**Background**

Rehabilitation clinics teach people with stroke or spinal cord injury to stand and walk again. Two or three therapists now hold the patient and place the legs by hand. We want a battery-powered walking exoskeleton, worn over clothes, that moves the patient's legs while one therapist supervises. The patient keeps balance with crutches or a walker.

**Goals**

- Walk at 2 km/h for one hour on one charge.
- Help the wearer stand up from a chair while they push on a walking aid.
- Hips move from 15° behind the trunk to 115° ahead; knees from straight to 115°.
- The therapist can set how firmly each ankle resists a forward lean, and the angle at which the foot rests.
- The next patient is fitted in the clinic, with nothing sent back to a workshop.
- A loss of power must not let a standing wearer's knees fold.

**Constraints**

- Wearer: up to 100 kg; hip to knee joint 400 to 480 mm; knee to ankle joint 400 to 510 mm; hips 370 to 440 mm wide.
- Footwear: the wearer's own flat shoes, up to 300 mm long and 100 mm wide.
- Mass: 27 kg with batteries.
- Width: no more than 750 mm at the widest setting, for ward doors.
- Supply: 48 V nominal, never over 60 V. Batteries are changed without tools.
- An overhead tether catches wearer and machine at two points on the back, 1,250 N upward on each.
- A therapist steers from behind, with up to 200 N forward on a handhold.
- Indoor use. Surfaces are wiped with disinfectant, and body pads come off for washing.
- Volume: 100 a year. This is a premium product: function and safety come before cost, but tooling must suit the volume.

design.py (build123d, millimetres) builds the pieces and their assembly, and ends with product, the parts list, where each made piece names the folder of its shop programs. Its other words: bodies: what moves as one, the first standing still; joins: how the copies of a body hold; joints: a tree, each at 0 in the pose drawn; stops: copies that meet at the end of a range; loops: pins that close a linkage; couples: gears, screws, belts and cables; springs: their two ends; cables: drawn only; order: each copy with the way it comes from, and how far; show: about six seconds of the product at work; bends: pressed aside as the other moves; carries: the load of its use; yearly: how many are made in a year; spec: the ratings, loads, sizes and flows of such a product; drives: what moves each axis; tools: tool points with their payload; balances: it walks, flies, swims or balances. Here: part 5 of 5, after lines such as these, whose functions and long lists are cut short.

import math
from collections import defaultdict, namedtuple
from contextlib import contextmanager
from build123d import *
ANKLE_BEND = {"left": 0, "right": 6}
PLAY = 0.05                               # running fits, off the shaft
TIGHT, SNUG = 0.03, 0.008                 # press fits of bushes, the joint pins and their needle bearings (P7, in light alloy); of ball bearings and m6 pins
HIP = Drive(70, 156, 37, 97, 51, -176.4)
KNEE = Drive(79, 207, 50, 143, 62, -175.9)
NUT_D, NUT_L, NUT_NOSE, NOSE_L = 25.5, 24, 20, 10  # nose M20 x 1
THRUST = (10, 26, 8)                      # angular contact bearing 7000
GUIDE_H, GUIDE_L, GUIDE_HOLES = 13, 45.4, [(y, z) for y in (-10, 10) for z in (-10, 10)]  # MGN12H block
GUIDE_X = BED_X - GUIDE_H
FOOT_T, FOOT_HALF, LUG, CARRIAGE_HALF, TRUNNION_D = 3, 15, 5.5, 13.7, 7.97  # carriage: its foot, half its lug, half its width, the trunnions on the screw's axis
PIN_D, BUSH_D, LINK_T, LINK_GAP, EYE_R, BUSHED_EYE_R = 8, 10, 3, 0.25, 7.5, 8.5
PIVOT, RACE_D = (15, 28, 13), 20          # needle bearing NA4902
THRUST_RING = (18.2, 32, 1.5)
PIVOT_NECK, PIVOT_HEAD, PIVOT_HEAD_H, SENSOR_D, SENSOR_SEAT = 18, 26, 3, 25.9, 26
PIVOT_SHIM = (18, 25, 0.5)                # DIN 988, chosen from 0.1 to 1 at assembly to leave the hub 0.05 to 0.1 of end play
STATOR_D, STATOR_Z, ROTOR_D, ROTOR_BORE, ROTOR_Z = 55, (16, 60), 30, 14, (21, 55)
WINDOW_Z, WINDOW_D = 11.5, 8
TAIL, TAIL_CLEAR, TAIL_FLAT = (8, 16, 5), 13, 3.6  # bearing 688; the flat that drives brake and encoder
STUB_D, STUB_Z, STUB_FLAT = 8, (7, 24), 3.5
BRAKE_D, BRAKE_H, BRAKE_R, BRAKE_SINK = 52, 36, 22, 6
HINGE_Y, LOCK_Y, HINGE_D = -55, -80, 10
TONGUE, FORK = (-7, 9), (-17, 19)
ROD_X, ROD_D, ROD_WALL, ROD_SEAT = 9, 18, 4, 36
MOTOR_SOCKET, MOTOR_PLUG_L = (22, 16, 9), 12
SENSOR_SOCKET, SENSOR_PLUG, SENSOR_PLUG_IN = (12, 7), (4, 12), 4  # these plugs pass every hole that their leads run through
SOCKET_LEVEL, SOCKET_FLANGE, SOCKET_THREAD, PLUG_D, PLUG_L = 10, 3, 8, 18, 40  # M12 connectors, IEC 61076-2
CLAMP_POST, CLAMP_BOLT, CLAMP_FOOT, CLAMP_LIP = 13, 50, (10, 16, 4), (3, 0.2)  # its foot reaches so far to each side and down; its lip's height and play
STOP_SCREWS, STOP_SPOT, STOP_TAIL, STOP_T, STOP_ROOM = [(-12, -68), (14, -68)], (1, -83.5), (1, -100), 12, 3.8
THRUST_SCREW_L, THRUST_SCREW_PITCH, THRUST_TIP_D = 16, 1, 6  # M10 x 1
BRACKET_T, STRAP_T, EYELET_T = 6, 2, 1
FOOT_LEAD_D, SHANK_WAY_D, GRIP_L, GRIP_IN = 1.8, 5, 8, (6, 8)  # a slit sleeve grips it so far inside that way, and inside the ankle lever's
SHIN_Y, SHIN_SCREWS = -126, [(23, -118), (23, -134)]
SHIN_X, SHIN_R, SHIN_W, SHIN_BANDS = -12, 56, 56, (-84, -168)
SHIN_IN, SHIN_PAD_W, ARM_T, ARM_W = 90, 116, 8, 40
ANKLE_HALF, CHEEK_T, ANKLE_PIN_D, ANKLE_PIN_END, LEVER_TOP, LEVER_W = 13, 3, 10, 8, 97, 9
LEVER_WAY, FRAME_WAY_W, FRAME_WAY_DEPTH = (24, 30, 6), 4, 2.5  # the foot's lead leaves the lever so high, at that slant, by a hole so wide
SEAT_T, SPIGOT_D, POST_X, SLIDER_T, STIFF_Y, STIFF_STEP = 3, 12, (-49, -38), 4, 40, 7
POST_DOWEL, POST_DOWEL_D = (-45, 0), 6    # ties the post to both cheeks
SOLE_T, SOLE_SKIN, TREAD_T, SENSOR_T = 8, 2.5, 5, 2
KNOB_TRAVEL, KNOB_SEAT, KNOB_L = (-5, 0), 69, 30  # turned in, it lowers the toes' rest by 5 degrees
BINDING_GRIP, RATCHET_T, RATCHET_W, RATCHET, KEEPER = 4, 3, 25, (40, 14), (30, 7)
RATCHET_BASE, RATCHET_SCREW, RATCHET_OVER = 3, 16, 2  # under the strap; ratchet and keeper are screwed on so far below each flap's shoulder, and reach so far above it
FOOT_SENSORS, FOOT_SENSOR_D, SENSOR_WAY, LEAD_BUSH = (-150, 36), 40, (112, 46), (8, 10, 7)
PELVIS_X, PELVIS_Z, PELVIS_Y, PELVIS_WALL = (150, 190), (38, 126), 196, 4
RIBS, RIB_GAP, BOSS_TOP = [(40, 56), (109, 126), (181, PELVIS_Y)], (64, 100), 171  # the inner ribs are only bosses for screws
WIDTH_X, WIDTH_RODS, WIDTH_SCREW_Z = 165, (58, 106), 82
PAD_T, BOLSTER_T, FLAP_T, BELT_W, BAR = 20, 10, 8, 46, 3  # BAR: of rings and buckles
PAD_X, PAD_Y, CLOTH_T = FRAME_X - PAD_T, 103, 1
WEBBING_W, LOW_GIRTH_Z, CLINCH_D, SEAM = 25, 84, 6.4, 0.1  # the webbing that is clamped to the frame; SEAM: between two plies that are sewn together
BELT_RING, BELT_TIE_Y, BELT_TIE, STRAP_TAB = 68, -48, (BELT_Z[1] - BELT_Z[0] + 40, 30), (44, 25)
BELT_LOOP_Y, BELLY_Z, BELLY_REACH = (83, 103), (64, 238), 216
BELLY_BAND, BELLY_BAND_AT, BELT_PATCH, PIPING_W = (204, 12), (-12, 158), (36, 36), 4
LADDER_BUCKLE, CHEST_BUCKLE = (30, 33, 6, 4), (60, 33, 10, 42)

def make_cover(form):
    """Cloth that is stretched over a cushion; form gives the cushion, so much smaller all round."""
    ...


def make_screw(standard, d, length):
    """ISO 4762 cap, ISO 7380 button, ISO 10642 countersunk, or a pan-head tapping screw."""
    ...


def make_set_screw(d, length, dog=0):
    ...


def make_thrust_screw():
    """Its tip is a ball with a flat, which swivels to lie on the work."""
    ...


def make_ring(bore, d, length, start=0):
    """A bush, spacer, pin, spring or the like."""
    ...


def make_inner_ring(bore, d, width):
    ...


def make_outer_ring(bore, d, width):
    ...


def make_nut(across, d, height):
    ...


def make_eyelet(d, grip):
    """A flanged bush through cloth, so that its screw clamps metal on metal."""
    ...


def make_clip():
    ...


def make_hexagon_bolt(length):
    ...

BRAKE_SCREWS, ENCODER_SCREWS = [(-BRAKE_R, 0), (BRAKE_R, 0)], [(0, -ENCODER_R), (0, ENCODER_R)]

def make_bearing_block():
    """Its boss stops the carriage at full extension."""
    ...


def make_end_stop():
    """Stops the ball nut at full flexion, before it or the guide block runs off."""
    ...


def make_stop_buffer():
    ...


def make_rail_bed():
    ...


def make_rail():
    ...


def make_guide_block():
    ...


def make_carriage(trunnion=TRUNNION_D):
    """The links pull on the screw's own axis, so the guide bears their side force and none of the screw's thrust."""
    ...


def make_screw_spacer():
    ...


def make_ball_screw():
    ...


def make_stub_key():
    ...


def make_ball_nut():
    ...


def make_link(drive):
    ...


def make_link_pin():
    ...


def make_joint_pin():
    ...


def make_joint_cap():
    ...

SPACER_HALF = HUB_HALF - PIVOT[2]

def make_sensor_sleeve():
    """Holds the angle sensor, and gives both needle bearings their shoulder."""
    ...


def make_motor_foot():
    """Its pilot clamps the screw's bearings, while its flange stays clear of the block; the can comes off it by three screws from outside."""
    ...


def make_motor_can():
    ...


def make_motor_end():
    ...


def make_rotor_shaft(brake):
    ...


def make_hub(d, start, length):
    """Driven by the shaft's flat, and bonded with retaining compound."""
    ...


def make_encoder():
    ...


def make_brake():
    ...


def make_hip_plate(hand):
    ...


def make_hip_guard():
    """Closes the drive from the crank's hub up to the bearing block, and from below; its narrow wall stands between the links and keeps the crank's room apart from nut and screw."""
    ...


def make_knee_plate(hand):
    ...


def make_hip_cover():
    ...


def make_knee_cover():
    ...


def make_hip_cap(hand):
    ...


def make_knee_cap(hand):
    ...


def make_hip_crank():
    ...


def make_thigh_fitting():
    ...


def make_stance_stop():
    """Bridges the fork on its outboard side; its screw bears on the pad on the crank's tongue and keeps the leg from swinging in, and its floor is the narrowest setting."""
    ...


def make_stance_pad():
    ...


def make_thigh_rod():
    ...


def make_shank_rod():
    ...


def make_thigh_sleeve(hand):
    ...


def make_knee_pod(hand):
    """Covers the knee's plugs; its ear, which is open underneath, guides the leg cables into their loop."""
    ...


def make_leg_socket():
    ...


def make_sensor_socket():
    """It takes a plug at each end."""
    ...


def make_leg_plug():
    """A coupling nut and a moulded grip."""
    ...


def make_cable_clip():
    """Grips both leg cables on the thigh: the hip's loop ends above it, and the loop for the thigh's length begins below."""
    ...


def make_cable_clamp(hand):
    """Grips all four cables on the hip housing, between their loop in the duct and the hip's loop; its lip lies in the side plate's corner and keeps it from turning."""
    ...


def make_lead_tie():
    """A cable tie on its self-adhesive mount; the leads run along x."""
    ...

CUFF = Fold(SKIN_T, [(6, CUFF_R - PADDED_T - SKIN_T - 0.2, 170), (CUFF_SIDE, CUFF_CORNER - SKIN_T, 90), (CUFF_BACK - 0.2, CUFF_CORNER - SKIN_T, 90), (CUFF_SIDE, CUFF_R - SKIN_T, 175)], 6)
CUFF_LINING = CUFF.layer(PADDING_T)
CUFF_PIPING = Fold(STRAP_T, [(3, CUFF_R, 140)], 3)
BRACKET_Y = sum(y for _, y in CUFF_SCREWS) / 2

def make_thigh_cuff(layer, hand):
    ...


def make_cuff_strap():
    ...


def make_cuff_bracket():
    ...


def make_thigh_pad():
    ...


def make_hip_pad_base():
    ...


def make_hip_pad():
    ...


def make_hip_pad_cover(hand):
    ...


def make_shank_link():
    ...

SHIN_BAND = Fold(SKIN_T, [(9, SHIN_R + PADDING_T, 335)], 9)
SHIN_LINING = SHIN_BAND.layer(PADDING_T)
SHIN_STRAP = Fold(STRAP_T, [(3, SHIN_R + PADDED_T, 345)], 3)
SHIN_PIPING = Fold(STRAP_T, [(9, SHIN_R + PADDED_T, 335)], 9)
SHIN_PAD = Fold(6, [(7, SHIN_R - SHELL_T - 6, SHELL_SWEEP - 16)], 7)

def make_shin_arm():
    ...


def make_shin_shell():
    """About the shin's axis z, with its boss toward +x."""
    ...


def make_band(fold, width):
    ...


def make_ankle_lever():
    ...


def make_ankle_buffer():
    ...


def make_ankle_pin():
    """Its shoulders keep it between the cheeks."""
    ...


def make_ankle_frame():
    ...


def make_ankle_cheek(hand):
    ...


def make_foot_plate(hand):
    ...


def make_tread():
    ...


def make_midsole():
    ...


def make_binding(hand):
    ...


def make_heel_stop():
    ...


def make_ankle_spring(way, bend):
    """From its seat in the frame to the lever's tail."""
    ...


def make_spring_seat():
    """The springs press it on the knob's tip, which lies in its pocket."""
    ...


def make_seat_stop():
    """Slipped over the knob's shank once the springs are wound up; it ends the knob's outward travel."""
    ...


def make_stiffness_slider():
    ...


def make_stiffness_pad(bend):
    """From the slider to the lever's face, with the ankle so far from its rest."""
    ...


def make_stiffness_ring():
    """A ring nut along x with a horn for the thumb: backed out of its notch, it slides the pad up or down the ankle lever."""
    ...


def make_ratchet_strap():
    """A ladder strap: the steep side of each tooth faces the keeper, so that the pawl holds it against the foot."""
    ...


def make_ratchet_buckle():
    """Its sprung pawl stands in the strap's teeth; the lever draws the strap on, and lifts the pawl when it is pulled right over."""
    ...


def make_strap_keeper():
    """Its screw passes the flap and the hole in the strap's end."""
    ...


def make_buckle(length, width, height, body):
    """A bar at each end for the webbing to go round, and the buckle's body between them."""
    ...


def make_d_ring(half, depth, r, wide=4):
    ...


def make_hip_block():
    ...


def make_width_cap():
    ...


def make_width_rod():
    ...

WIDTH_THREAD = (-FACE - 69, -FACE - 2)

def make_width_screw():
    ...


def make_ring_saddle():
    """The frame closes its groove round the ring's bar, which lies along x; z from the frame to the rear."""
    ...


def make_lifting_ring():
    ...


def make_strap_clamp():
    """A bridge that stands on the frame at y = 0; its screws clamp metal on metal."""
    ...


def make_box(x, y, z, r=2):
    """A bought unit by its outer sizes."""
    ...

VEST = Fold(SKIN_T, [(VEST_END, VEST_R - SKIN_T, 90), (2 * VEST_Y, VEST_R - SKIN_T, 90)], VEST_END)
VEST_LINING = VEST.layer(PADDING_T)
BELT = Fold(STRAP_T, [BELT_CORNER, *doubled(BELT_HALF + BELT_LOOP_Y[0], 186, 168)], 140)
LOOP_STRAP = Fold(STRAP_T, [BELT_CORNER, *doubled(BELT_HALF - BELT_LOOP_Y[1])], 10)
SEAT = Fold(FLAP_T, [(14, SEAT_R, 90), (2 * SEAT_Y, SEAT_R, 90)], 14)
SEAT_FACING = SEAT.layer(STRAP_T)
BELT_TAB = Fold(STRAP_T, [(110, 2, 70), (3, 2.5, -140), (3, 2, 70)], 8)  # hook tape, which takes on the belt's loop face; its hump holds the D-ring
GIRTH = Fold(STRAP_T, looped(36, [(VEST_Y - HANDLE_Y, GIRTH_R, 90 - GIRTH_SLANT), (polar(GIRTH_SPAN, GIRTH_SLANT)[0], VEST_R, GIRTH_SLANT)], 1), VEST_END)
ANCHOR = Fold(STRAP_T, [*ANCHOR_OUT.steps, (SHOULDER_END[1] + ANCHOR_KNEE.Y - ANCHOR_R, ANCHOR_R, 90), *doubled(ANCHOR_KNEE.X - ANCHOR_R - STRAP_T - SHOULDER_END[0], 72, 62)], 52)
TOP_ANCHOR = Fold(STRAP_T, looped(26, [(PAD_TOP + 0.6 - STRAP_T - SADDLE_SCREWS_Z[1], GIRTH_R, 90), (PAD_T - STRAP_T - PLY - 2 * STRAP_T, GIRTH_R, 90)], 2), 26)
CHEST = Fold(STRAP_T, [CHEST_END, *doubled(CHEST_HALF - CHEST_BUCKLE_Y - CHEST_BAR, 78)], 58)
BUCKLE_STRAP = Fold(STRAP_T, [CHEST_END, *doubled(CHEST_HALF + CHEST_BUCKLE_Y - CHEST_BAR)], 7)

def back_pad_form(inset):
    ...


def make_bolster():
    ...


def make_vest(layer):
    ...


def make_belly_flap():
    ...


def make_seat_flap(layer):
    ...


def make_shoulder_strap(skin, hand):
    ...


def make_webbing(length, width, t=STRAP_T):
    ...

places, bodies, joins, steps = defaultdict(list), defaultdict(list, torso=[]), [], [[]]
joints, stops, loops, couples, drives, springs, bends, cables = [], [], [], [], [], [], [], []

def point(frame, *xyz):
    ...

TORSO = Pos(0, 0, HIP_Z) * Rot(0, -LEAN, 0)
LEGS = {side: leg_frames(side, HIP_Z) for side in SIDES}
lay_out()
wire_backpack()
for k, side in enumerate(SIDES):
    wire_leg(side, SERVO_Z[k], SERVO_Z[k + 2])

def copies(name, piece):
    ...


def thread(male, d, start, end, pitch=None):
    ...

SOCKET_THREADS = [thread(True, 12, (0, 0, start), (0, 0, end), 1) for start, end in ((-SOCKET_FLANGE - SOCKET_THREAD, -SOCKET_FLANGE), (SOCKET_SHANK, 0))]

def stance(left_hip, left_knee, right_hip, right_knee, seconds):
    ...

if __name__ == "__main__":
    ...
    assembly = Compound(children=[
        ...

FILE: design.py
        *copies("Pad cover", make_cover(back_pad_form)),  # Pad cover
        *copies("Bolster", make_bolster()),  # Bolster
        *copies("Vest", make_vest(VEST)),  # Vest
        *copies("Vest lining", make_vest(VEST_LINING)),  # Vest lining
        *copies("Belly flap", make_belly_flap()),  # Belly flap
        *copies("Belly band", make_webbing(*BELLY_BAND, CLOTH_T)),  # Belly band
        *copies("Seat flap", make_seat_flap(SEAT)),  # Seat flap
        *copies("Seat facing", make_seat_flap(SEAT_FACING)),  # Seat facing
        *copies("Belt", make_band(BELT, BELT_W)),  # Belt
        *copies("Loop strap", make_band(LOOP_STRAP, BELT_W)),  # Loop strap
        *copies("Belt loop", make_buckle(BELT_LOOP_Y[1] - BELT_LOOP_Y[0] + BAR, BELT_W + 8, BAR, 0)),  # Belt loop
        *copies("Belt tab", make_band(BELT_TAB, 38)),  # Belt tab
        *copies("Belt patch", make_webbing(*BELT_PATCH, CLOTH_T)),  # Belt patch
        *copies("Belt tie", make_webbing(*BELT_TIE)),  # Belt tie
        *copies("D-ring", make_d_ring(BELT_W / 2 + 2, 26, 20)),  # D-ring
        *copies("Left shoulder pad", make_shoulder_strap(False, 1)),  # Left shoulder pad
        *copies("Right shoulder pad", make_shoulder_strap(False, -1)),  # Right shoulder pad
        *copies("Left shoulder strap", make_shoulder_strap(True, 1)),  # Left shoulder strap
        *copies("Right shoulder strap", make_shoulder_strap(True, -1)),  # Right shoulder strap
        *copies("Girth", make_band(GIRTH, WEBBING_W)),  # Girth
        *copies("Top anchor", make_band(TOP_ANCHOR, WEBBING_W)),  # Top anchor
        *copies("Strap clamp", make_strap_clamp()),  # Strap clamp
        *copies("Lifting ring", make_lifting_ring()),  # Lifting ring
        *copies("Ring saddle", make_ring_saddle()),  # Ring saddle
        *copies("Webbing eyelet", make_eyelet(5, STRAP_T)),  # Webbing eyelet
        *copies("Strap anchor", make_band(ANCHOR, WEBBING_W)),  # Strap anchor
        *copies("Strap tab", make_webbing(*STRAP_TAB)),  # Strap tab
        *copies("Ladder buckle", make_buckle(*LADDER_BUCKLE)),  # Ladder buckle
        *copies("Chest strap", make_band(CHEST, WEBBING_W)),  # Chest strap
        *copies("Buckle strap", make_band(BUCKLE_STRAP, WEBBING_W)),  # Buckle strap
        *copies("Chest buckle", make_buckle(*CHEST_BUCKLE)),  # Chest buckle
        *copies("Hip block", make_hip_block()),  # Hip block
        *copies("Width rod", make_width_rod()),  # Width rod
        *copies("Width lock", make_set_screw(5, 12)),  # Width lock
        *copies("Width screw", make_width_screw()),  # Width screw
        *copies("Width cap", make_width_cap()),  # Width cap
        *copies("Hip plate A", make_hip_plate(1)),  # Hip plate A
        *copies("Hip plate B", make_hip_plate(-1)),  # Hip plate B
        *copies("Knee plate A", make_knee_plate(1)),  # Knee plate A
        *copies("Knee plate B", make_knee_plate(-1)),  # Knee plate B
        *copies("Hip cover", make_hip_cover()),  # Hip cover
        *copies("Hip guard", make_hip_guard()),  # Hip guard
        *copies("Knee cover", make_knee_cover()),  # Knee cover
        *copies("Hip cap A", make_hip_cap(1)),  # Hip cap A
        *copies("Hip cap B", make_hip_cap(-1)),  # Hip cap B
        *copies("Knee cap A", make_knee_cap(1)),  # Knee cap A
        *copies("Knee cap B", make_knee_cap(-1)),  # Knee cap B
        *copies("Rail bed", make_rail_bed()),  # Rail bed
        *copies("Bearing block", make_bearing_block()),  # Bearing block
        *copies("End stop", make_end_stop()),  # End stop
        *copies("Stop buffer", make_stop_buffer()),  # Stop buffer
        *copies("Guide rail", make_rail()),  # Guide rail
        *copies("Guide block", make_guide_block()),  # Guide block
        *copies("Carriage", make_carriage()),  # Carriage
        *copies("Ball screw", make_ball_screw()),  # Ball screw
        *copies("Stub key", make_stub_key()),  # Stub key
        *copies("Ball nut", make_ball_nut()),  # Ball nut
        *copies("Screw bearing inner", make_inner_ring(*THRUST)),  # Screw bearing inner
        *copies("Screw bearing outer", make_outer_ring(*THRUST)),  # Screw bearing outer
        *copies("Tail bearing inner", make_inner_ring(*TAIL)),  # Tail bearing inner
        *copies("Tail bearing outer", make_outer_ring(*TAIL)),  # Tail bearing outer
        *copies("Joint bearing inner", make_ring(PIVOT[0], RACE_D, PIVOT[2], PLAY)),  # Joint bearing inner
        *copies("Joint bearing outer", make_ring(RACE_D + 0.04, *PIVOT[1:])),  # Joint bearing outer
        *copies("Thrust ring", make_ring(*THRUST_RING)),  # Thrust ring
        *copies("Screw spacer", make_screw_spacer()),  # Screw spacer
        *copies("Locknut", make_nut(16, THRUST[0], 5)),  # Locknut
        *copies("Motor foot", make_motor_foot()),  # Motor foot
        *copies("Motor can", make_motor_can()),  # Motor can
        *copies("Lead bush", make_ring(6, WINDOW_D + 0.4, 5)),  # Lead bush
        *copies("Motor end", make_motor_end()),  # Motor end
        *copies("Hip rotor shaft", make_rotor_shaft(False)),  # Hip rotor shaft
        *copies("Knee rotor shaft", make_rotor_shaft(True)),  # Knee rotor shaft
        *copies("Motor socket", make_box(*MOTOR_SOCKET, 1)),  # Motor socket
        *copies("Motor plug", make_box(MOTOR_SOCKET[0], MOTOR_PLUG_L, MOTOR_SOCKET[2], 1)),  # Motor plug
        *copies("Rotor set screw", make_set_screw(4, 5)),  # Rotor set screw
        *copies("Motor stator", make_ring(ROTOR_D + 1, STATOR_D, STATOR_Z[1] - STATOR_Z[0], STATOR_Z[0])),  # Motor stator
        *copies("Motor rotor", make_ring(ROTOR_BORE, ROTOR_D, ROTOR_Z[1] - ROTOR_Z[0], ROTOR_Z[0])),  # Motor rotor
        *copies("Brake", make_brake()),  # Brake
        *copies("Brake hub", make_hub(16, 2, 12)),  # Brake hub
        *copies("Encoder", make_encoder()),  # Encoder
        *copies("Encoder hub", make_hub(14, 1, 8)),  # Encoder hub
        *copies("Hip link", make_link(HIP)),  # Hip link
        *copies("Knee link", make_link(KNEE)),  # Knee link
        *copies("Link pin", make_link_pin()),  # Link pin
        *copies("Link bush", make_ring(PIN_D, BUSH_D + TIGHT, 25, -12.5)),  # Link bush
        *copies("Eye bush", make_ring(PIN_D, BUSH_D + TIGHT, LINK_T)),  # Eye bush
        *copies("E-clip", make_clip()),  # E-clip
        *copies("Angle sensor", make_ring(19.6, SENSOR_D, 5.6, -2.8)),  # Angle sensor
        *copies("Angle sensor ring", make_ring(PIVOT[0] + 0.02, 19, 2 * (SPACER_HALF + PLAY), -SPACER_HALF - PLAY)),  # Angle sensor ring
        *copies("Sensor sleeve", make_sensor_sleeve()),  # Sensor sleeve
        *copies("Joint pin", make_joint_pin()),  # Joint pin
        *copies("Joint cap", make_joint_cap()),  # Joint cap
        *copies("Joint shim", make_ring(*PIVOT_SHIM)),  # Joint shim
        *copies("Hip crank", make_hip_crank()),  # Hip crank
        *copies("Thigh fitting", make_thigh_fitting()),  # Thigh fitting
        *copies("Stance stop", make_stance_stop()),  # Stance stop
        *copies("Stance screw", make_thrust_screw()),  # Stance screw
        *copies("Stance pad", make_stance_pad()),  # Stance pad
        *copies("Lock washer", make_ring(8.4, 16, 1.6)),  # Lock washer
        *copies("Hinge set screw", make_set_screw(4, 8)),  # Hinge set screw
        *copies("Hinge pin", make_ring(0, HINGE_D + SNUG, FORK[1] - FORK[0])),  # Hinge pin
        *copies("Thigh rod", make_thigh_rod()),  # Thigh rod
        *copies("Dog-point screw", make_set_screw(6, 8, 3)),  # Dog-point screw
        *copies("Left thigh sleeve", make_thigh_sleeve(1)),  # Left thigh sleeve
        *copies("Right thigh sleeve", make_thigh_sleeve(-1)),  # Right thigh sleeve
        *copies("Left knee pod", make_knee_pod(1)),  # Left knee pod
        *copies("Right knee pod", make_knee_pod(-1)),  # Right knee pod
        *copies("Leg power socket", make_leg_socket()),  # Leg power socket
        *copies("Leg signal socket", make_leg_socket()),  # Leg signal socket
        *copies("Socket nut", make_nut(14, 12, 3)),  # Socket nut
        *copies("Leg power plug", make_leg_plug()),  # Leg power plug
        *copies("Leg signal plug", make_leg_plug()),  # Leg signal plug
        *copies("Sensor socket", make_sensor_socket()),  # Sensor socket

        *copies("Sensor plug", make_ring(0, *SENSOR_PLUG)),  # Sensor plug
        *copies("Cable clip", make_cable_clip()),  # Cable clip
        *copies("Hip pad base", make_hip_pad_base()),  # Hip pad base
        *copies("Hip pad", make_hip_pad()),  # Hip pad
        *copies("Left hip pad cover", make_hip_pad_cover(-1)),  # Left hip pad cover
        *copies("Right hip pad cover", make_hip_pad_cover(1)),  # Right hip pad cover
        *copies("Cuff bracket", make_cuff_bracket()),  # Cuff bracket
        *copies("Left thigh cuff", make_thigh_cuff(CUFF, 1)),  # Left thigh cuff
        *copies("Right thigh cuff", make_thigh_cuff(CUFF, -1)),  # Right thigh cuff
        *copies("Left cuff lining", make_thigh_cuff(CUFF_LINING, 1)),  # Left cuff lining
        *copies("Right cuff lining", make_thigh_cuff(CUFF_LINING, -1)),  # Right cuff lining
        *copies("Cuff strap", make_cuff_strap()),  # Cuff strap
        *copies("Cuff piping", make_band(CUFF_PIPING, PIPING_W)),  # Cuff piping
        *copies("Thigh pad", make_thigh_pad()),  # Thigh pad
        *copies("Shank link", make_shank_link()),  # Shank link
        *copies("Shank rod", make_shank_rod()),  # Shank rod
        *copies("Shin arm", make_shin_arm()),  # Shin arm
        *copies("Shin shell", make_shin_shell()),  # Shin shell
        *copies("Insert", make_ring(4, 5 + TIGHT, 8, -8)),  # Insert
        *copies("Shin pad", make_band(SHIN_PAD, SHIN_PAD_W)),  # Shin pad
        *copies("Shin lining", make_band(SHIN_LINING, SHIN_W)),  # Shin lining
        *copies("Shin band", make_band(SHIN_BAND, SHIN_W)),  # Shin band
        *copies("Shin strap", make_band(SHIN_STRAP, SHIN_W - 12)),  # Shin strap
        *copies("Shin piping", make_band(SHIN_PIPING, PIPING_W)),  # Shin piping
        *copies("Ankle lever", make_ankle_lever()),  # Ankle lever
        *copies("Ankle bush", make_ring(ANKLE_PIN_D + PLAY, ANKLE_PIN_D + 2 + TIGHT, 25, -12.5)),  # Ankle bush
        *copies("Ankle buffer", make_ankle_buffer()),  # Ankle buffer
        *copies("Ankle pin", make_ankle_pin()),  # Ankle pin
        *copies("Spring spigot", make_ring(0, SPIGOT_D - 0.025, 20)),  # Spring spigot
        *copies("Spring stud", make_ring(0, SPIGOT_D - 0.025, 12)),  # Spring stud
        *copies("Ankle frame", make_ankle_frame()),  # Ankle frame
        *copies("Post dowel", make_ring(0, POST_DOWEL_D + SNUG, 2 * (ANKLE_HALF + CHEEK_T))),  # Post dowel
        *copies("Left ankle cheek", make_ankle_cheek(1)),  # Left ankle cheek
        *copies("Right ankle cheek", make_ankle_cheek(-1)),  # Right ankle cheek
        *copies("Ankle spring", make_ankle_spring(1, 0)),  # Ankle spring
        *copies("Eased ankle spring", make_ankle_spring(-1, ANKLE_BEND["right"])),  # Eased ankle spring
        *copies("Pressed ankle spring", make_ankle_spring(1, ANKLE_BEND["right"])),  # Pressed ankle spring
        *copies("Spring seat", make_spring_seat()),  # Spring seat
        *copies("Seat stop", make_seat_stop()),  # Seat stop
        *copies("Ankle knob", make_hexagon_bolt(KNOB_L)),  # Ankle knob
        *copies("Stiffness slider", make_stiffness_slider()),  # Stiffness slider
        *copies("Stiffness pad", make_stiffness_pad(0)),  # Stiffness pad
        *copies("Pressed stiffness pad", make_stiffness_pad(ANKLE_BEND["right"])),  # Pressed stiffness pad
        *copies("Stiffness stud", make_ring(0, 5, 25, -25)),  # Stiffness stud
        *copies("Stiffness ring", make_stiffness_ring()),  # Stiffness ring
        *copies("Left foot plate", make_foot_plate(1)),  # Left foot plate
        *copies("Right foot plate", make_foot_plate(-1)),  # Right foot plate
        *copies("Tread", make_tread()),  # Tread
        *copies("Lead grommet", make_ring(*LEAD_BUSH)),  # Lead grommet
        *copies("Left cable clamp", make_cable_clamp(1)),  # Left cable clamp
        *copies("Right cable clamp", make_cable_clamp(-1)),  # Right cable clamp
        *copies("Lead tie", make_lead_tie()),  # Lead tie
        *copies("Shank lead grip", make_ring(FOOT_LEAD_D, SHANK_WAY_D - PLAY, GRIP_L)),  # Shank lead grip
        *copies("Ankle lead grip", make_ring(FOOT_LEAD_D, LEVER_WAY[2] - PLAY, GRIP_L)),  # Ankle lead grip
        *copies("Midsole", make_midsole()),  # Midsole
        *copies("Foot sensor", make_ring(0, FOOT_SENSOR_D, SENSOR_T)),  # Foot sensor
        *copies("Heel stop", make_heel_stop()),  # Heel stop
        *copies("Foot binding A", make_binding(1)),  # Foot binding A
        *copies("Foot binding B", make_binding(-1)),  # Foot binding B
        *copies("Binding eyelet", make_eyelet(4, BINDING_GRIP)),  # Binding eyelet
        *copies("Ratchet strap", make_ratchet_strap()),  # Ratchet strap
        *copies("Ratchet buckle", make_ratchet_buckle()),  # Ratchet buckle
        *copies("Strap keeper", make_strap_keeper()),  # Strap keeper
        *copies("Button screw M3x6", make_screw("ISO7380", 3, 6)),  # Button screw M3x6
        *copies("Button screw M3x8", make_screw("ISO7380", 3, 8)),  # Button screw M3x8
        *copies("Button screw M4x10", make_screw("ISO7380", 4, 10)),  # Button screw M4x10
        *copies("Button screw M4x12", make_screw("ISO7380", 4, 12)),  # Button screw M4x12
        *copies("Button screw M4x16", make_screw("ISO7380", 4, 16)),  # Button screw M4x16
        *copies("Button screw M4x20", make_screw("ISO7380", 4, 20)),  # Button screw M4x20
        *copies("Button screw M4x8", make_screw("ISO7380", 4, 8)),  # Button screw M4x8
        *copies("Button screw M5x10", make_screw("ISO7380", 5, 10)),  # Button screw M5x10
        *copies("Button screw M5x12", make_screw("ISO7380", 5, 12)),  # Button screw M5x12
        *copies("Button screw M5x16", make_screw("ISO7380", 5, 16)),  # Button screw M5x16
        *copies("Button screw M5x8", make_screw("ISO7380", 5, 8)),  # Button screw M5x8
        *copies("Button screw M6x16", make_screw("ISO7380", 6, 16)),  # Button screw M6x16
        *copies("Cap screw M3x10", make_screw("ISO4762", 3, 10)),  # Cap screw M3x10
        *copies("Cap screw M3x16", make_screw("ISO4762", 3, 16)),  # Cap screw M3x16
        *copies("Cap screw M3x35", make_screw("ISO4762", 3, 35)),  # Cap screw M3x35
        *copies("Cap screw M3x50", make_screw("ISO4762", 3, CLAMP_BOLT)),  # Cap screw M3x50
        *copies("Cap screw M3x6", make_screw("ISO4762", 3, 6)),  # Cap screw M3x6
        *copies("Cap screw M3x8", make_screw("ISO4762", 3, 8)),  # Cap screw M3x8
        *copies("Cap screw M4x12", make_screw("ISO4762", 4, 12)),  # Cap screw M4x12
        *copies("Cap screw M4x5", make_screw("ISO4762", 4, 5)),  # Cap screw M4x5
        *copies("Cap screw M6x16", make_screw("ISO4762", 6, 16)),  # Cap screw M6x16
        *copies("Cap screw M6x20", make_screw("ISO4762", 6, 20)),  # Cap screw M6x20
        *copies("Cap screw M8x25", make_screw("ISO4762", 8, 25)),  # Cap screw M8x25
        *copies("Countersunk screw M3x10", make_screw("ISO10642", 3, 10)),  # Countersunk screw M3x10
        *copies("Countersunk screw M3x6", make_screw("ISO10642", 3, 6)),  # Countersunk screw M3x6
        *copies("Countersunk screw M4x12", make_screw("ISO10642", 4, 12)),  # Countersunk screw M4x12
        *copies("Countersunk screw M5x12", make_screw("ISO10642", 5, 12)),  # Countersunk screw M5x12
        *copies("Countersunk screw M5x16", make_screw("ISO10642", 5, 16)),  # Countersunk screw M5x16
        *copies("Countersunk screw M5x20", make_screw("ISO10642", 5, 20)),  # Countersunk screw M5x20
        *copies("Countersunk screw M6x16", make_screw("ISO10642", 6, 16)),  # Countersunk screw M6x16
        *copies("Tapping screw 2.9x13", make_screw("TAPPING", 2.9, 13)),  # Tapping screw 2.9x13
        *copies("Tapping screw 2.9x9.5", make_screw("TAPPING", 2.9, 9.5)),  # Tapping screw 2.9x9.5
    ])

product = {
    "name": "EksoNR gait-training exoskeleton",
    "yearly": 100,
    "pieces": {
        "Pelvis": {"folder": "pelvis", "material": "aluminium 6061-T6", "finish": "#232427 anodised", "threads": [thread(False, 10, (WIDTH_X, way * PELVIS_Y, WIDTH_SCREW_Z), (WIDTH_X, way * RIBS[2][0], WIDTH_SCREW_Z)) for way in (-1, 1)]},
        "Pelvis cover": {"folder": "pelvis_cover", "material": "PA12", "finish": "#26272a plastic"},
        "Braking resistor": {"bought": "aluminium-housed wirewound resistor 6.8 ohm 50 W, 500 W for 5 s", "finish": "brass", "grams": 28},
        "Back frame": {"folder": "back_frame", "material": "aluminium 5052-H32", "finish": "#232427 paint"},
        "Frame stay": {"folder": "frame_stay", "material": "aluminium 7075-T6", "finish": "#232427 anodised"},
        "Clinch nut": {"bought": "CLINCH M5"},
        "Left handle": {"folder": "left_handle", "material": "aluminium 5052-H32", "finish": "#232427 paint"},
        "Right handle": {"folder": "right_handle", "material": "aluminium 5052-H32", "finish": "#232427 paint"},
        "Grip scale": {"folder": "grip_scale", "material": "PA12", "finish": "#26272a plastic"},
        "Case": {"folder": "case", "material": "aluminium 5052-H32", "finish": "#232427 paint"},
        "Lower case end": {"folder": "lower_case_end", "material": "PA12", "finish": "#26272a plastic"},
        "Cable gland": {"folder": "cable_gland", "material": "rubber EPDM", "finish": "black rubber"},
        "Upper case end": {"folder": "upper_case_end", "material": "PA12", "finish": "#26272a plastic"},
        "Servo board": {"folder": "servo_board", "material": "FR4", "finish": "green plastic"},
        "Main board": {"folder": "main_board", "material": "FR4", "finish": "green plastic"},
        "Thermal pad": {"bought": "thermal gap pad 40 x 28 x 7.5, self-adhesive, ultra-soft, insulating, 3 W/mK", "finish": "grey rubber", "material": "silicone", "grams": 25},
        "Standoff": {"bought": "STANDOFF M3x10"},
        "Power switch": {"bought": "latching push switch 12 mm, 48 V 1 A", "finish": "stainless steel", "grams": 12, "threads": [thread(True, 12, (0, 0, -10), (0, 0, 0), 0.75)]},
        "Switch nut": {"bought": "panel nut M12 x 0.75, 14 across", "finish": "stainless steel", "grams": 1.3, "threads": [thread(False, 12, (0, 0, 0), (0, 0, 3), 0.75)]},
        "Case grommet": {"bought": "split grommet 8 x 14, for 1.2 mm sheet", "finish": "black rubber", "material": "rubber", "grams": 2},
        "Battery rail": {"folder": "battery_rail", "material": "aluminium 6061-T6", "finish": "#232427 anodised"},
        "Left battery case": {"folder": "left_battery_case", "material": "PA12", "finish": "#151518 plastic"},
        "Right battery case": {"folder": "right_battery_case", "material": "PA12", "finish": "#151518 plastic"},
        "Left battery lid": {"folder": "left_battery_lid", "material": "PA12", "finish": "#151518 plastic"},
        "Right battery lid": {"folder": "right_battery_lid", "material": "PA12", "finish": "#151518 plastic"},
        "Cell pack": {"bought": "lithium-ion pack 13S1P 18650, 48 V 3 Ah 30 A, with protection board, fuse and thermistor", "finish": "blue plastic", "grams": 720},
        "Battery socket": {"bought": "keyed socket XT60, 60 V 30 A", "finish": "black plastic", "grams": 7},
        "Cradle": {"folder": "cradle", "material": "PA12", "finish": "#26272a plastic"},
        "Controller shell": {"folder": "controller_shell", "material": "PA12", "finish": "#151518 plastic"},
        "Controller back": {"folder": "controller_back", "material": "PA12", "finish": "#151518 plastic"},
        "Touch screen": {"bought": "touch display module 3.5 inch with serial controller and buzzer, 5 V 1 W", "finish": "black plastic", "grams": 55},
        "Stop button": {"bought": "emergency stop button 16 mm, normally closed, 48 V 1 A", "finish": "red plastic", "grams": 18, "threads": [thread(True, 16, (0, 0, -10), (0, 0, 0), 1)]},
        "Button nut": {"bought": "panel nut M16 x 1, 19 across", "finish": "stainless steel", "grams": 2.5, "threads": [thread(False, 16, (0, 0, 0), (0, 0, 4), 1)]},
        "Coiled cord": {"bought": "coiled cord 6 x 0.14 mm2 with moulded strain reliefs", "finish": "black rubber", "material": "rubber", "grams": 45},
        "Back pad": {"folder": "back_pad", "material": "foam", "finish": "#222226 plastic"},
        "Pad cover": {"folder": "pad_cover", "material": "fabric", "finish": "#222226 plastic"},
        "Bolster": {"folder": "bolster", "material": "foam", "finish": "#2c2c31 plastic"},
        "Vest": {"folder": "vest", "material": "fabric", "finish": "#222226 plastic"},
        "Vest lining": {"folder": "vest_lining", "material": "fabric", "finish": "#222226 plastic"},
        "Belly flap": {"folder": "belly_flap", "material": "fabric", "finish": "#222226 plastic"},
        "Belly band": {"folder": "belly_band", "material": "fabric", "finish": "#17171a plastic"},
        "Seat flap": {"folder": "seat_flap", "material": "foam", "finish": "#17171a plastic"},
        "Seat facing": {"folder": "seat_facing", "material": "fabric", "finish": "#17171a plastic"},
        "Belt": {"folder": "belt", "material": "fabric", "finish": "#17171a plastic"},
        "Loop strap": {"folder": "loop_strap", "material": "fabric", "finish": "#17171a plastic"},
        "Belt loop": {"bought": "welded rectangular steel loop 50 mm", "finish": "blackened steel", "grams": 8},
        "Belt tab": {"folder": "belt_tab", "material": "fabric", "finish": "#222226 plastic"},
        "Belt patch": {"folder": "belt_patch", "material": "fabric", "finish": "#222226 plastic"},
        "Belt tie": {"folder": "belt_tie", "material": "fabric", "finish": "#17171a plastic"},
        "D-ring": {"bought": "D-ring 50 mm", "finish": "black plastic", "material": "acetal (POM)", "grams": 4},
        "Left shoulder pad": {"folder": "left_shoulder_pad", "material": "fabric", "finish": "#222226 plastic"},
        "Right shoulder pad": {"folder": "right_shoulder_pad", "material": "fabric", "finish": "#222226 plastic"},
        "Left shoulder strap": {"folder": "left_shoulder_strap", "material": "fabric", "finish": "#303136 plastic"},
        "Right shoulder strap": {"folder": "right_shoulder_strap", "material": "fabric", "finish": "#303136 plastic"},
        "Girth": {"folder": "girth", "material": "fabric", "finish": "#17171a plastic"},
        "Top anchor": {"folder": "top_anchor", "material": "fabric", "finish": "#17171a plastic"},
        "Strap clamp": {"folder": "strap_clamp", "material": "aluminium 6061-T6", "finish": "#232427 anodised"},
        "Lifting ring": {"bought": "forged steel D-ring 25 x 5, 15 kN", "finish": "chrome", "grams": 15},
        "Ring saddle": {"folder": "ring_saddle", "material": "aluminium 7075-T6", "finish": "#232427 anodised"},
        "Webbing eyelet": {"bought": "flanged spacer bush 5.2 x 7 x 2, flange 13", "finish": "blackened steel", "grams": 1},
        "Strap anchor": {"folder": "strap_anchor", "material": "fabric", "finish": "#17171a plastic"},
        "Strap tab": {"folder": "strap_tab", "material": "fabric", "finish": "#17171a plastic"},
        "Ladder buckle": {"bought": "ladder-lock buckle 25 mm", "finish": "black plastic", "material": "acetal (POM)", "grams": 5},
        "Chest strap": {"folder": "chest_strap", "material": "fabric", "finish": "#17171a plastic"},
        "Buckle strap": {"folder": "buckle_strap", "material": "fabric", "finish": "#17171a plastic"},
        "Chest buckle": {"bought": "side-release buckle 25 mm", "finish": "black plastic", "material": "acetal (POM)", "grams": 11},
        "Hip block": {"folder": "hip_block", "material": "aluminium 6061-T6", "finish": "#232427 anodised"},
        "Width rod": {"folder": "width_rod", "material": "alloy steel 42CrMo4", "finish": "blackened steel"},
        "Width lock": {"bought": "ISO4026 M5x12"},
        "Width screw": {"folder": "width_screw", "material": "alloy steel 42CrMo4", "finish": "blackened steel", "threads": [thread(True, 10, (0, 0, WIDTH_THREAD[0]), (0, 0, WIDTH_THREAD[1]))]},
        "Width cap": {"folder": "width_cap", "material": "aluminium 6061-T6", "finish": "#4a4c51 anodised"},
        "Hip plate A": {"folder": "hip_plate_a", "material": "aluminium 7075-T6", "finish": "#34363a anodised"},
        "Hip plate B": {"folder": "hip_plate_b", "material": "aluminium 7075-T6", "finish": "#34363a anodised"},
        "Knee plate A": {"folder": "knee_plate_a", "material": "aluminium 7075-T6", "finish": "#232427 anodised"},
        "Knee plate B": {"folder": "knee_plate_b", "material": "aluminium 7075-T6", "finish": "#232427 anodised"},
        "Hip cover": {"folder": "hip_cover", "material": "phenolic laminate", "finish": "#4d4f55 plastic"},
        "Hip guard": {"folder": "hip_guard", "material": "PA12", "finish": "#26272a plastic"},
        "Knee cover": {"folder": "knee_cover", "material": "phenolic laminate", "finish": "#323338 plastic"},
        "Hip cap A": {"folder": "hip_cap_a", "material": "PA12", "finish": "#35363a plastic"},
        "Hip cap B": {"folder": "hip_cap_b", "material": "PA12", "finish": "#35363a plastic"},
        "Knee cap A": {"folder": "knee_cap_a", "material": "PA12", "finish": "#26272a plastic"},
        "Knee cap B": {"folder": "knee_cap_b", "material": "PA12", "finish": "#26272a plastic"},
        "Rail bed": {"folder": "rail_bed", "material": "aluminium 7075-T6", "finish": "#232427 anodised"},
        "Bearing block": {"folder": "bearing_block", "material": "aluminium 7075-T6", "finish": "#232427 anodised"},
        "End stop": {"folder": "end_stop", "material": "aluminium 7075-T6", "finish": "#232427 anodised"},
        "Stop buffer": {"folder": "stop_buffer", "material": "rubber NBR", "finish": "black rubber"},
        "Guide rail": {"bought": "miniature guide rail MGN12, 150 long", "finish": "stainless steel", "grams": 98},
        "Guide block": {"bought": "miniature guide block MGN12H with wipers", "finish": "stainless steel", "grams": 54, "threads": [thread(False, 3, (GUIDE_X, y, z), (GUIDE_X + 3.5, y, z)) for y, z in GUIDE_HOLES]},
        "Carriage": {"folder": "carriage", "material": "alloy steel 42CrMo4", "finish": "blackened steel"},
        "Ball screw": {"bought": "ball screw 12 x 4 with machined end and threaded-nose nut", "finish": "steel", "grams": 155, "threads": [thread(True, THRUST[0], (0, 0, STUB_Z[0]), (0, 0, 0), 1)]},
        "Stub key": {"bought": "parallel key DIN 6885 A 2 x 2 x 10", "finish": "steel", "grams": 0.3},
        "Ball nut": {"bought": "ball screw 12 x 4 with machined end and threaded-nose nut", "finish": "steel", "grams": 75, "threads": [thread(True, NUT_NOSE, (0, 0, NOSE_L - LUG), (0, 0, -LUG), 1)]},
        "Screw bearing inner": {"bought": "angular contact ball bearing 7000, 10 x 26 x 8", "finish": "steel"},
        "Screw bearing outer": {"bought": "angular contact ball bearing 7000, 10 x 26 x 8", "finish": "steel"},
        "Tail bearing inner": {"bought": "BEARING 688"},
        "Tail bearing outer": {"bought": "BEARING 688"},
        "Joint bearing inner": {"bought": "needle roller bearing NA4902, 15 x 28 x 13", "finish": "steel", "grams": 13},
        "Joint bearing outer": {"bought": "needle roller bearing NA4902, 15 x 28 x 13", "finish": "steel", "grams": 22},
        "Thrust ring": {"bought": "PTFE-lined thrust washer 18 x 32 x 1.5", "finish": "bronze", "grams": 6},
        "Screw spacer": {"folder": "screw_spacer", "material": "stainless steel 303", "finish": "stainless steel"},
        "Locknut": {"bought": "ISO4035 M10x1"},
        "Motor foot": {"folder": "motor_foot", "material": "aluminium 7075-T6", "finish": "#232427 anodised"},
        "Motor can": {"folder": "motor_can", "material": "aluminium 6061-T6", "finish": "#232427 anodised"},
        "Lead bush": {"bought": "rubber cable bush 6 x 8.4 x 5", "finish": "black rubber", "material": "rubber", "grams": 0.3},
        "Motor end": {"folder": "motor_end", "material": "aluminium 6061-T6", "finish": "#232427 anodised"},
        "Hip rotor shaft": {"folder": "hip_rotor_shaft", "material": "stainless steel 303", "finish": "stainless steel"},
        "Knee rotor shaft": {"folder": "knee_rotor_shaft", "material": "stainless steel 303", "finish": "stainless steel"},
        "Motor socket": {"bought": "keyed hybrid connector with latch, 3 power and 12 signal pins, 60 V 20 A", "finish": "black plastic", "grams": 5},
        "Motor plug": {"bought": "keyed hybrid connector with latch, 3 power and 12 signal pins, 60 V 20 A", "finish": "black plastic", "grams": 4},
        "Rotor set screw": {"bought": "ISO4026 M4x5"},
        "Motor stator": {"bought": "frameless brushless motor 55 x 44, 48 V, 0.9 Nm 6.5 A rated, 2.6 Nm 19 A peak, 3200 rpm, with thermistor", "finish": "copper", "grams": 390},
        "Motor rotor": {"bought": "frameless brushless motor 55 x 44, 48 V, 0.9 Nm 6.5 A rated, 2.6 Nm 19 A peak, 3200 rpm, with thermistor", "finish": "steel", "grams": 130},
        "Brake": {"bought": "spring-applied brake 24 V 6 W, 2 Nm, 52 x 36", "finish": "zinc steel", "grams": 320, "threads": [thread(False, 3, (x, y, BRAKE_H), (x, y, BRAKE_H - 8)) for x, y in ENCODER_SCREWS]},
        "Brake hub": {"bought": "spring-applied brake 24 V 6 W, 2 Nm, 52 x 36", "finish": "steel", "grams": 14},
        "Encoder": {"bought": "hollow-shaft encoder 36 x 10, 1024 lines with commutation, 5 V", "finish": "black plastic", "grams": 15},
        "Encoder hub": {"bought": "hollow-shaft encoder 36 x 10, 1024 lines with commutation, 5 V", "finish": "aluminium", "grams": 2},
        "Hip link": {"folder": "hip_link", "material": "alloy steel 42CrMo4", "finish": "blackened steel"},
        "Knee link": {"folder": "knee_link", "material": "alloy steel 42CrMo4", "finish": "blackened steel"},
        "Link pin": {"folder": "link_pin", "material": "alloy steel 42CrMo4", "finish": "blackened steel"},
        "Link bush": {"bought": "PTFE-lined plain bush 8 x 10 x 25", "finish": "bronze", "grams": 5},
        "Eye bush": {"bought": "PTFE-lined plain bush 8 x 10 x 3", "finish": "bronze", "grams": 0.6},
        "E-clip": {"bought": "DIN6799 6"},
        "Angle sensor": {"bought": "absolute magnetic ring encoder 15 x 25.9 x 6, 14 bit, 5 V", "finish": "black plastic", "grams": 3},
        "Angle sensor ring": {"bought": "absolute magnetic ring encoder 15 x 25.9 x 6, 14 bit, 5 V", "finish": "steel", "grams": 5},
        "Sensor sleeve": {"folder": "sensor_sleeve", "material": "aluminium 6061-T6", "finish": "aluminium"},
        "Joint pin": {"folder": "joint_pin", "material": "alloy steel 42CrMo4", "finish": "blackened steel"},
        "Joint cap": {"folder": "joint_cap", "material": "alloy steel 42CrMo4", "finish": "blackened steel"},
        "Joint shim": {"bought": "shim ring DIN 988 18 x 25 x 0.5, selected", "finish": "steel", "grams": 0.9},
        "Hip crank": {"folder": "hip_crank", "material": "aluminium 7075-T6", "finish": "#34363a anodised"},
        "Thigh fitting": {"folder": "thigh_fitting", "material": "aluminium 7075-T6", "finish": "#34363a anodised"},
        "Stance stop": {"folder": "stance_stop", "material": "aluminium 7075-T6", "finish": "#55575c anodised", "threads": [thread(False, 10, (*STOP_SPOT, STOP_T), (*STOP_SPOT, STOP_ROOM), THRUST_SCREW_PITCH)]},
        "Stance screw": {"bought": "ball-ended thrust screw M10 x 1 x 16 with flat-faced swivel ball, 20 kN", "finish": "blackened steel", "grams": 7, "threads": [thread(True, 10, (0, 0, 1), (0, 0, THRUST_SCREW_L), THRUST_SCREW_PITCH)]},
        "Stance pad": {"folder": "stance_pad", "material": "alloy steel 42CrMo4", "finish": "blackened steel"},
        "Lock washer": {"bought": "ISO7089 M8", "finish": "blackened steel"},
        "Hinge set screw": {"bought": "ISO4026 M4x8"},
        "Hinge pin": {"bought": "ISO2338 10x36"},
        "Thigh rod": {"folder": "thigh_rod", "material": "alloy steel 42CrMo4", "finish": "blackened steel"},
        "Dog-point screw": {"bought": "dog-point set screw ISO 4028 M6x8", "finish": "blackened steel", "threads": [thread(True, 6, (0, 0, 0), (0, 0, -5))]},
        "Left thigh sleeve": {"folder": "left_thigh_sleeve", "material": "aluminium 7075-T6", "finish": "#232427 anodised"},
        "Right thigh sleeve": {"folder": "right_thigh_sleeve", "material": "aluminium 7075-T6", "finish": "#232427 anodised"},
        "Left knee pod": {"folder": "left_knee_pod", "material": "PA12", "finish": "#26272a plastic"},
        "Right knee pod": {"folder": "right_knee_pod", "material": "PA12", "finish": "#26272a plastic"},
        "Leg power socket": {"bought": "keyed panel socket M12 L-coded with flats, 63 V 16 A", "finish": "black plastic", "grams": 12, "threads": SOCKET_THREADS},
        "Leg signal socket": {"bought": "keyed panel socket M12 A-coded with flats, 17 poles, 30 V 1.5 A", "finish": "black plastic", "grams": 12, "threads": SOCKET_THREADS},
        "Socket nut": {"bought": "panel nut M12 x 1, 14 across", "finish": "stainless steel", "grams": 1.3, "threads": [thread(False, 12, (0, 0, 0), (0, 0, 3), 1)]},
        "Leg power plug": {"bought": "moulded cable plug M12 L-coded, 63 V 16 A", "finish": "black plastic", "grams": 16, "threads": [thread(False, 12, (0, 0, 0), (0, 0, SOCKET_THREAD), 1)]},
        "Leg signal plug": {"bought": "moulded cable plug M12 A-coded, 17 poles, 30 V 1.5 A", "finish": "black plastic", "grams": 16, "threads": [thread(False, 12, (0, 0, 0), (0, 0, SOCKET_THREAD), 1)]},
        "Sensor socket": {"bought": "keyed nano-circular connector with latch, 6 poles, 30 V 1 A", "finish": "black plastic", "grams": 1},
        "Sensor plug": {"bought": "keyed nano-circular connector with latch, 6 poles, 30 V 1 A", "finish": "black plastic", "grams": 0.3},
        "Cable clip": {"folder": "cable_clip", "material": "PA12", "finish": "#26272a plastic"},
        "Hip pad base": {"folder": "hip_pad_base", "material": "fabric", "finish": "#17171a plastic"},
        "Hip pad": {"folder": "hip_pad", "material": "foam", "finish": "#222226 plastic"},
        "Left hip pad cover": {"folder": "left_hip_pad_cover", "material": "fabric", "finish": "#222226 plastic"},
        "Right hip pad cover": {"folder": "right_hip_pad_cover", "material": "fabric", "finish": "#222226 plastic"},
        "Cuff bracket": {"folder": "cuff_bracket", "material": "aluminium 5052-H32", "finish": "#232427 anodised"},
        "Left thigh cuff": {"folder": "left_thigh_cuff", "material": "fabric", "finish": "#222226 plastic"},
        "Right thigh cuff": {"folder": "right_thigh_cuff", "material": "fabric", "finish": "#222226 plastic"},
        "Left cuff lining": {"folder": "left_cuff_lining", "material": "fabric", "finish": "#2c2c31 plastic"},
        "Right cuff lining": {"folder": "right_cuff_lining", "material": "fabric", "finish": "#2c2c31 plastic"},
        "Cuff strap": {"folder": "cuff_strap", "material": "fabric", "finish": "#17171a plastic"},
        "Cuff piping": {"folder": "cuff_piping", "material": "fabric", "finish": "#222226 plastic"},
        "Thigh pad": {"folder": "thigh_pad", "material": "fabric", "finish": "#222226 plastic"},
        "Shank link": {"folder": "shank_link", "material": "aluminium 7075-T6", "finish": "#232427 anodised"},
        "Shank rod": {"folder": "shank_rod", "material": "alloy steel 42CrMo4", "finish": "blackened steel"},
        "Shin arm": {"folder": "shin_arm", "material": "aluminium 7075-T6", "finish": "#232427 anodised"},
        "Shin shell": {"folder": "shin_shell", "material": "PA12", "finish": "#26272a plastic"},
        "Insert": {"bought": "INSERT M4x8"},
        "Shin pad": {"folder": "shin_pad", "material": "foam", "finish": "#222226 plastic"},
        "Shin lining": {"folder": "shin_lining", "material": "fabric", "finish": "#2c2c31 plastic"},
        "Shin band": {"folder": "shin_band", "material": "fabric", "finish": "#222226 plastic"},
        "Shin strap": {"folder": "shin_strap", "material": "fabric", "finish": "#17171a plastic"},
        "Shin piping": {"folder": "shin_piping", "material": "fabric", "finish": "#222226 plastic"},
        "Ankle lever": {"folder": "ankle_lever", "material": "aluminium 7075-T6", "finish": "#232427 anodised"},
        "Ankle bush": {"bought": "PTFE-lined plain bush 10 x 12 x 25", "finish": "bronze", "grams": 6},
        "Ankle buffer": {"folder": "ankle_buffer", "material": "rubber NBR", "finish": "black rubber"},
        "Ankle pin": {"folder": "ankle_pin", "material": "alloy steel 42CrMo4", "finish": "blackened steel"},
        "Spring spigot": {"bought": "ISO2338 12x20"},
        "Spring stud": {"bought": "ISO2338 12x12"},
        "Ankle frame": {"folder": "ankle_frame", "material": "aluminium 7075-T6", "finish": "#232427 anodised"},
        "Post dowel": {"bought": "ISO2338 6x32"},
        "Left ankle cheek": {"folder": "left_ankle_cheek", "material": "aluminium 6061-T6", "finish": "#232427 anodised"},
        "Right ankle cheek": {"folder": "right_ankle_cheek", "material": "aluminium 6061-T6", "finish": "#232427 anodised"},
        "Ankle spring": {"bought": "die spring ISO 10243 blue, 25 x 44, free length 44 mm, 80.8 N/mm", "finish": "blue paint", "material": "spring steel", "grams": 50},
        "Eased ankle spring": {"bought": "die spring ISO 10243 blue, 25 x 44, free length 44 mm, 80.8 N/mm", "finish": "blue paint", "material": "spring steel", "grams": 50},
        "Pressed ankle spring": {"bought": "die spring ISO 10243 blue, 25 x 44, free length 44 mm, 80.8 N/mm", "finish": "blue paint", "material": "spring steel", "grams": 50},
        "Spring seat": {"folder": "spring_seat", "material": "stainless steel 303", "finish": "stainless steel"},
        "Seat stop": {"folder": "seat_stop", "material": "PA12", "finish": "#26272a plastic"},
        "Ankle knob": {"bought": "ISO4017 M8x30", "finish": "blackened steel"},
        "Stiffness slider": {"folder": "stiffness_slider", "material": "aluminium 6061-T6", "finish": "#232427 anodised"},
        "Stiffness pad": {"bought": "elastomer spring ISO 10069-1, polyurethane 90 Shore A, 20 x 8.5 x 25, 260 N/mm", "finish": "black rubber", "material": "rubber", "grams": 8},
        "Pressed stiffness pad": {"bought": "elastomer spring ISO 10069-1, polyurethane 90 Shore A, 20 x 8.5 x 25, 260 N/mm", "finish": "black rubber", "material": "rubber", "grams": 8},
        "Stiffness stud": {"bought": "ROD M5x25"},
        "Stiffness ring": {"folder": "stiffness_ring", "material": "aluminium 6061-T6", "finish": "#b9bcc2 anodised"},
        "Left foot plate": {"folder": "left_foot_plate", "material": "aluminium 7075-T6", "finish": "#2b2c2f anodised"},
        "Right foot plate": {"folder": "right_foot_plate", "material": "aluminium 7075-T6", "finish": "#2b2c2f anodised"},
        "Tread": {"folder": "tread", "material": "rubber NR", "finish": "black rubber"},
        "Lead grommet": {"bought": "sleeve grommet 8 x 10 x 7", "finish": "black rubber", "material": "rubber", "grams": 0.3},
        "Midsole": {"folder": "midsole", "material": "foam", "finish": "black rubber"},
        "Foot sensor": {"bought": "flat force sensor 40 x 2, 1000 N, 5 V", "finish": "black plastic", "grams": 5},
        "Heel stop": {"folder": "heel_stop", "material": "aluminium 5052-H32", "finish": "#232427 paint"},
        "Foot binding A": {"folder": "foot_binding_a", "material": "fabric", "finish": "#2c2c31 plastic"},
        "Foot binding B": {"folder": "foot_binding_b", "material": "fabric", "finish": "#2c2c31 plastic"},
        "Binding eyelet": {"bought": "flanged spacer bush 4.2 x 6 x 4, flange 12", "finish": "blackened steel", "grams": 1},
        "Ratchet strap": {"bought": "toothed ladder strap 25 x 240, pitch 3, for ratchet buckle", "finish": "black plastic", "material": "TPU", "grams": 19},
        "Ratchet buckle": {"bought": "ratchet buckle for ladder strap 25 mm, with M4 insert", "finish": "black plastic", "material": "PA6-GF30", "grams": 24, "threads": [thread(False, 4, (-RATCHET_SCREW, 0, 0), (-RATCHET_SCREW, 0, RATCHET_BASE))]},
        "Strap keeper": {"bought": "end anchor for ladder strap 25 mm, with M4 insert", "finish": "black plastic", "material": "acetal (POM)", "grams": 7, "threads": [thread(False, 4, (-RATCHET_SCREW, 0, RATCHET_T), (-RATCHET_SCREW, 0, KEEPER[1]))]},
        "Left cable clamp": {"folder": "left_cable_clamp", "material": "PA12", "finish": "#26272a plastic"},
        "Right cable clamp": {"folder": "right_cable_clamp", "material": "PA12", "finish": "#26272a plastic"},
        "Lead tie": {"bought": "round self-adhesive tie mount 12.7 with cable tie 2.5", "finish": "black plastic", "material": "PA6", "grams": 0.5},
        "Shank lead grip": {"bought": "slit sleeve grommet 1.5 x 5 x 8", "finish": "black rubber", "material": "rubber", "grams": 0.2},
        "Ankle lead grip": {"bought": "slit sleeve grommet 1.5 x 6 x 8", "finish": "black rubber", "material": "rubber", "grams": 0.3},
        "Button screw M3x6": {"bought": "ISO7380 M3x6", "finish": "blackened steel"},
        "Button screw M3x8": {"bought": "ISO7380 M3x8", "finish": "blackened steel"},
        "Button screw M4x10": {"bought": "ISO7380 M4x10", "finish": "blackened steel"},
        "Button screw M4x12": {"bought": "ISO7380 M4x12", "finish": "blackened steel"},
        "Button screw M4x16": {"bought": "ISO7380 M4x16", "finish": "blackened steel"},
        "Button screw M4x20": {"bought": "ISO7380 M4x20", "finish": "blackened steel"},
        "Button screw M4x8": {"bought": "ISO7380 M4x8", "finish": "blackened steel"},
        "Button screw M5x10": {"bought": "ISO7380 M5x10", "finish": "blackened steel"},
        "Button screw M5x12": {"bought": "ISO7380 M5x12", "finish": "blackened steel"},
        "Button screw M5x16": {"bought": "ISO7380 M5x16", "finish": "blackened steel"},
        "Button screw M5x8": {"bought": "ISO7380 M5x8", "finish": "blackened steel"},
        "Button screw M6x16": {"bought": "ISO7380 M6x16", "finish": "blackened steel"},
        "Cap screw M3x10": {"bought": "ISO4762 M3x10", "finish": "blackened steel"},
        "Cap screw M3x16": {"bought": "ISO4762 M3x16", "finish": "blackened steel"},
        "Cap screw M3x35": {"bought": "ISO4762 M3x35", "finish": "blackened steel"},
        "Cap screw M3x50": {"bought": "ISO4762 M3x50", "finish": "blackened steel"},
        "Cap screw M3x6": {"bought": "ISO4762 M3x6", "finish": "blackened steel"},
        "Cap screw M3x8": {"bought": "ISO4762 M3x8", "finish": "blackened steel"},
        "Cap screw M4x12": {"bought": "ISO4762 M4x12", "finish": "blackened steel"},
        "Cap screw M4x5": {"bought": "ISO4762 M4x5", "finish": "blackened steel"},
        "Cap screw M6x16": {"bought": "ISO4762 M6x16", "finish": "blackened steel"},
        "Cap screw M6x20": {"bought": "ISO4762 M6x20", "finish": "blackened steel"},
        "Cap screw M8x25": {"bought": "ISO4762 M8x25", "finish": "blackened steel"},
        "Countersunk screw M3x10": {"bought": "ISO10642 M3x10", "finish": "blackened steel"},
        "Countersunk screw M3x6": {"bought": "ISO10642 M3x6", "finish": "blackened steel"},
        "Countersunk screw M4x12": {"bought": "ISO10642 M4x12", "finish": "blackened steel"},
        "Countersunk screw M5x12": {"bought": "ISO10642 M5x12", "finish": "blackened steel"},
        "Countersunk screw M5x16": {"bought": "ISO10642 M5x16", "finish": "blackened steel"},
        "Countersunk screw M5x20": {"bought": "ISO10642 M5x20", "finish": "blackened steel"},
        "Countersunk screw M6x16": {"bought": "ISO10642 M6x16", "finish": "blackened steel"},
        "Tapping screw 2.9x13": {"bought": "TAPPING 2.9x13", "finish": "blackened steel"},
        "Tapping screw 2.9x9.5": {"bought": "TAPPING 2.9x9.5", "finish": "blackened steel"},
    },
    "bodies": bodies,
    "joins": joins,
    "joints": joints,
    "stops": stops,
    "loops": loops,
    "couples": couples,
    "springs": springs,
    "bends": bends,
    "drives": drives,

    "tools": [{"on": "Pelvis-1", "at": point(TORSO, 0, 0, 250), "payload_kg": 68},  # a wearer of 100 kg: trunk, thighs, shanks with feet
              *[{"on": f"Cuff bracket-{k}", "at": point(leg.thigh, ROD_X, BRACKET_Y, 0), "payload_kg": 10} for k, leg in enumerate(LEGS.values(), 1)],
              *[{"on": f"Shin arm-{k}", "at": point(leg.shank, SHIN_X, SHIN_Y, 0), "payload_kg": 6} for k, leg in enumerate(LEGS.values(), 1)]],
    "carries": [{"on": ["Right foot plate-1"], "newtons": 1000}],
    # Supply; the packs lift off their guides and are charged away from the robot
    #   48 V, 30 A peak: both packs, each through its XT60 lead (6 mm), a 30 A fuse and diodes on the main board, which the frame cools through a thermal pad and which measures each pack for the screen's gauge and warning; then the contactor, which closes on a precharged bus
    #   what the drives give back: above 57 V into two braking resistors in parallel, 955 W and 17 A, which is more than two joints return at their peak torque; by an XT30 plug and two leads (2.4 mm) from the main board
    #   48 V to each servo board, 19 A peak: an XT30 lead (6 mm); the CAN pair and ENABLE run from board to board (3 mm)
    #   on each servo board, behind a 1 A fuse, two converters that limit their current to 0.8 A and run only while ENABLE is high: 24 V for the knee's brake or the hip's relay; 12 V for the gates, and by regulators 5 V 0.12 A for the sensors and 3.3 V for the processor
    #   5 V 0.5 A in all on the main board, through a 2 A fuse and the power switch: for the touch screen, and 3.3 V for processor, watchdog, accelerometer, gyroscope and radio
    # Loads and inputs
    #   hip motor, 6.5 A rated and 19 A peak (13.5 A rms in each pin): the bridge of servo board 1 or 2, which measures the phase currents and trips at 21 A, by the hip cable (8 mm) and the motor plug
    #   hip relay, normally closed, on servo boards 1 and 2: that board's 24 V rail; without current, as whenever ENABLE is low, it shorts the motor's three phases
    #   hip encoder, angle sensor and winding thermistor, 5 V: that board's sensor plug, by the thin cable (4 mm) beside it
    #   knee motor: the bridge of servo board 3 or 4, by the first leg cable (10 mm), its socket in the knee pod and the motor plug inside
    #   knee brake, 24 V 0.25 A: that board's 24 V rail and brake output on its sensor plug, by the second leg cable, which carries nothing over 24 V; without current, as whenever ENABLE is low, it locks the knee
    #   knee encoder, angle sensor, winding thermistor, toe and heel sensors, 5 V: that board's sensor plug, by the second leg cable; each has its plug in the pod, and the foot's lead, which runs inside the shank rod, another in the ankle
    #   power switch (3 mm lead) and stop button (through the touch screen's plug and the coiled cord): in series with the contactor's coil; either one, or the watchdog, also drops ENABLE until the screen re-arms it
    #   touch screen: the main board's serial port, by the coiled cord. There is no fan.
    "cables": cables,
    "order": steps[0],
    "balances": True,  # it walks; the balance is kept by its wearer on crutches and by the therapist at the handles
    "show": [stance(20, 60, -5, 8, 0.7), stance(25, 5, -15, 15, 0.7), stance(-5, 8, 20, 60, 0.7), stance(-15, 15, 25, 5, 0.7),
             stance(20, 60, -5, 8, 0.7), stance(0, 2, 0, 2, 0.7), stance(90, 90, 90, 90, 1.4), stance(0, 2, 0, 2, 1.4)],
    "spec": {"grams": 27000, "volts": 48, "run_hours": 1,
             "loads": [{"on": "Lifting ring-1", "newtons": 1250, "way": [0, 0, 1]}, {"on": "Left handle-1", "newtons": 200, "way": [-1, 0, 0]}]},  # a tether catches wearer and robot at 2 g; a therapist's hand
}
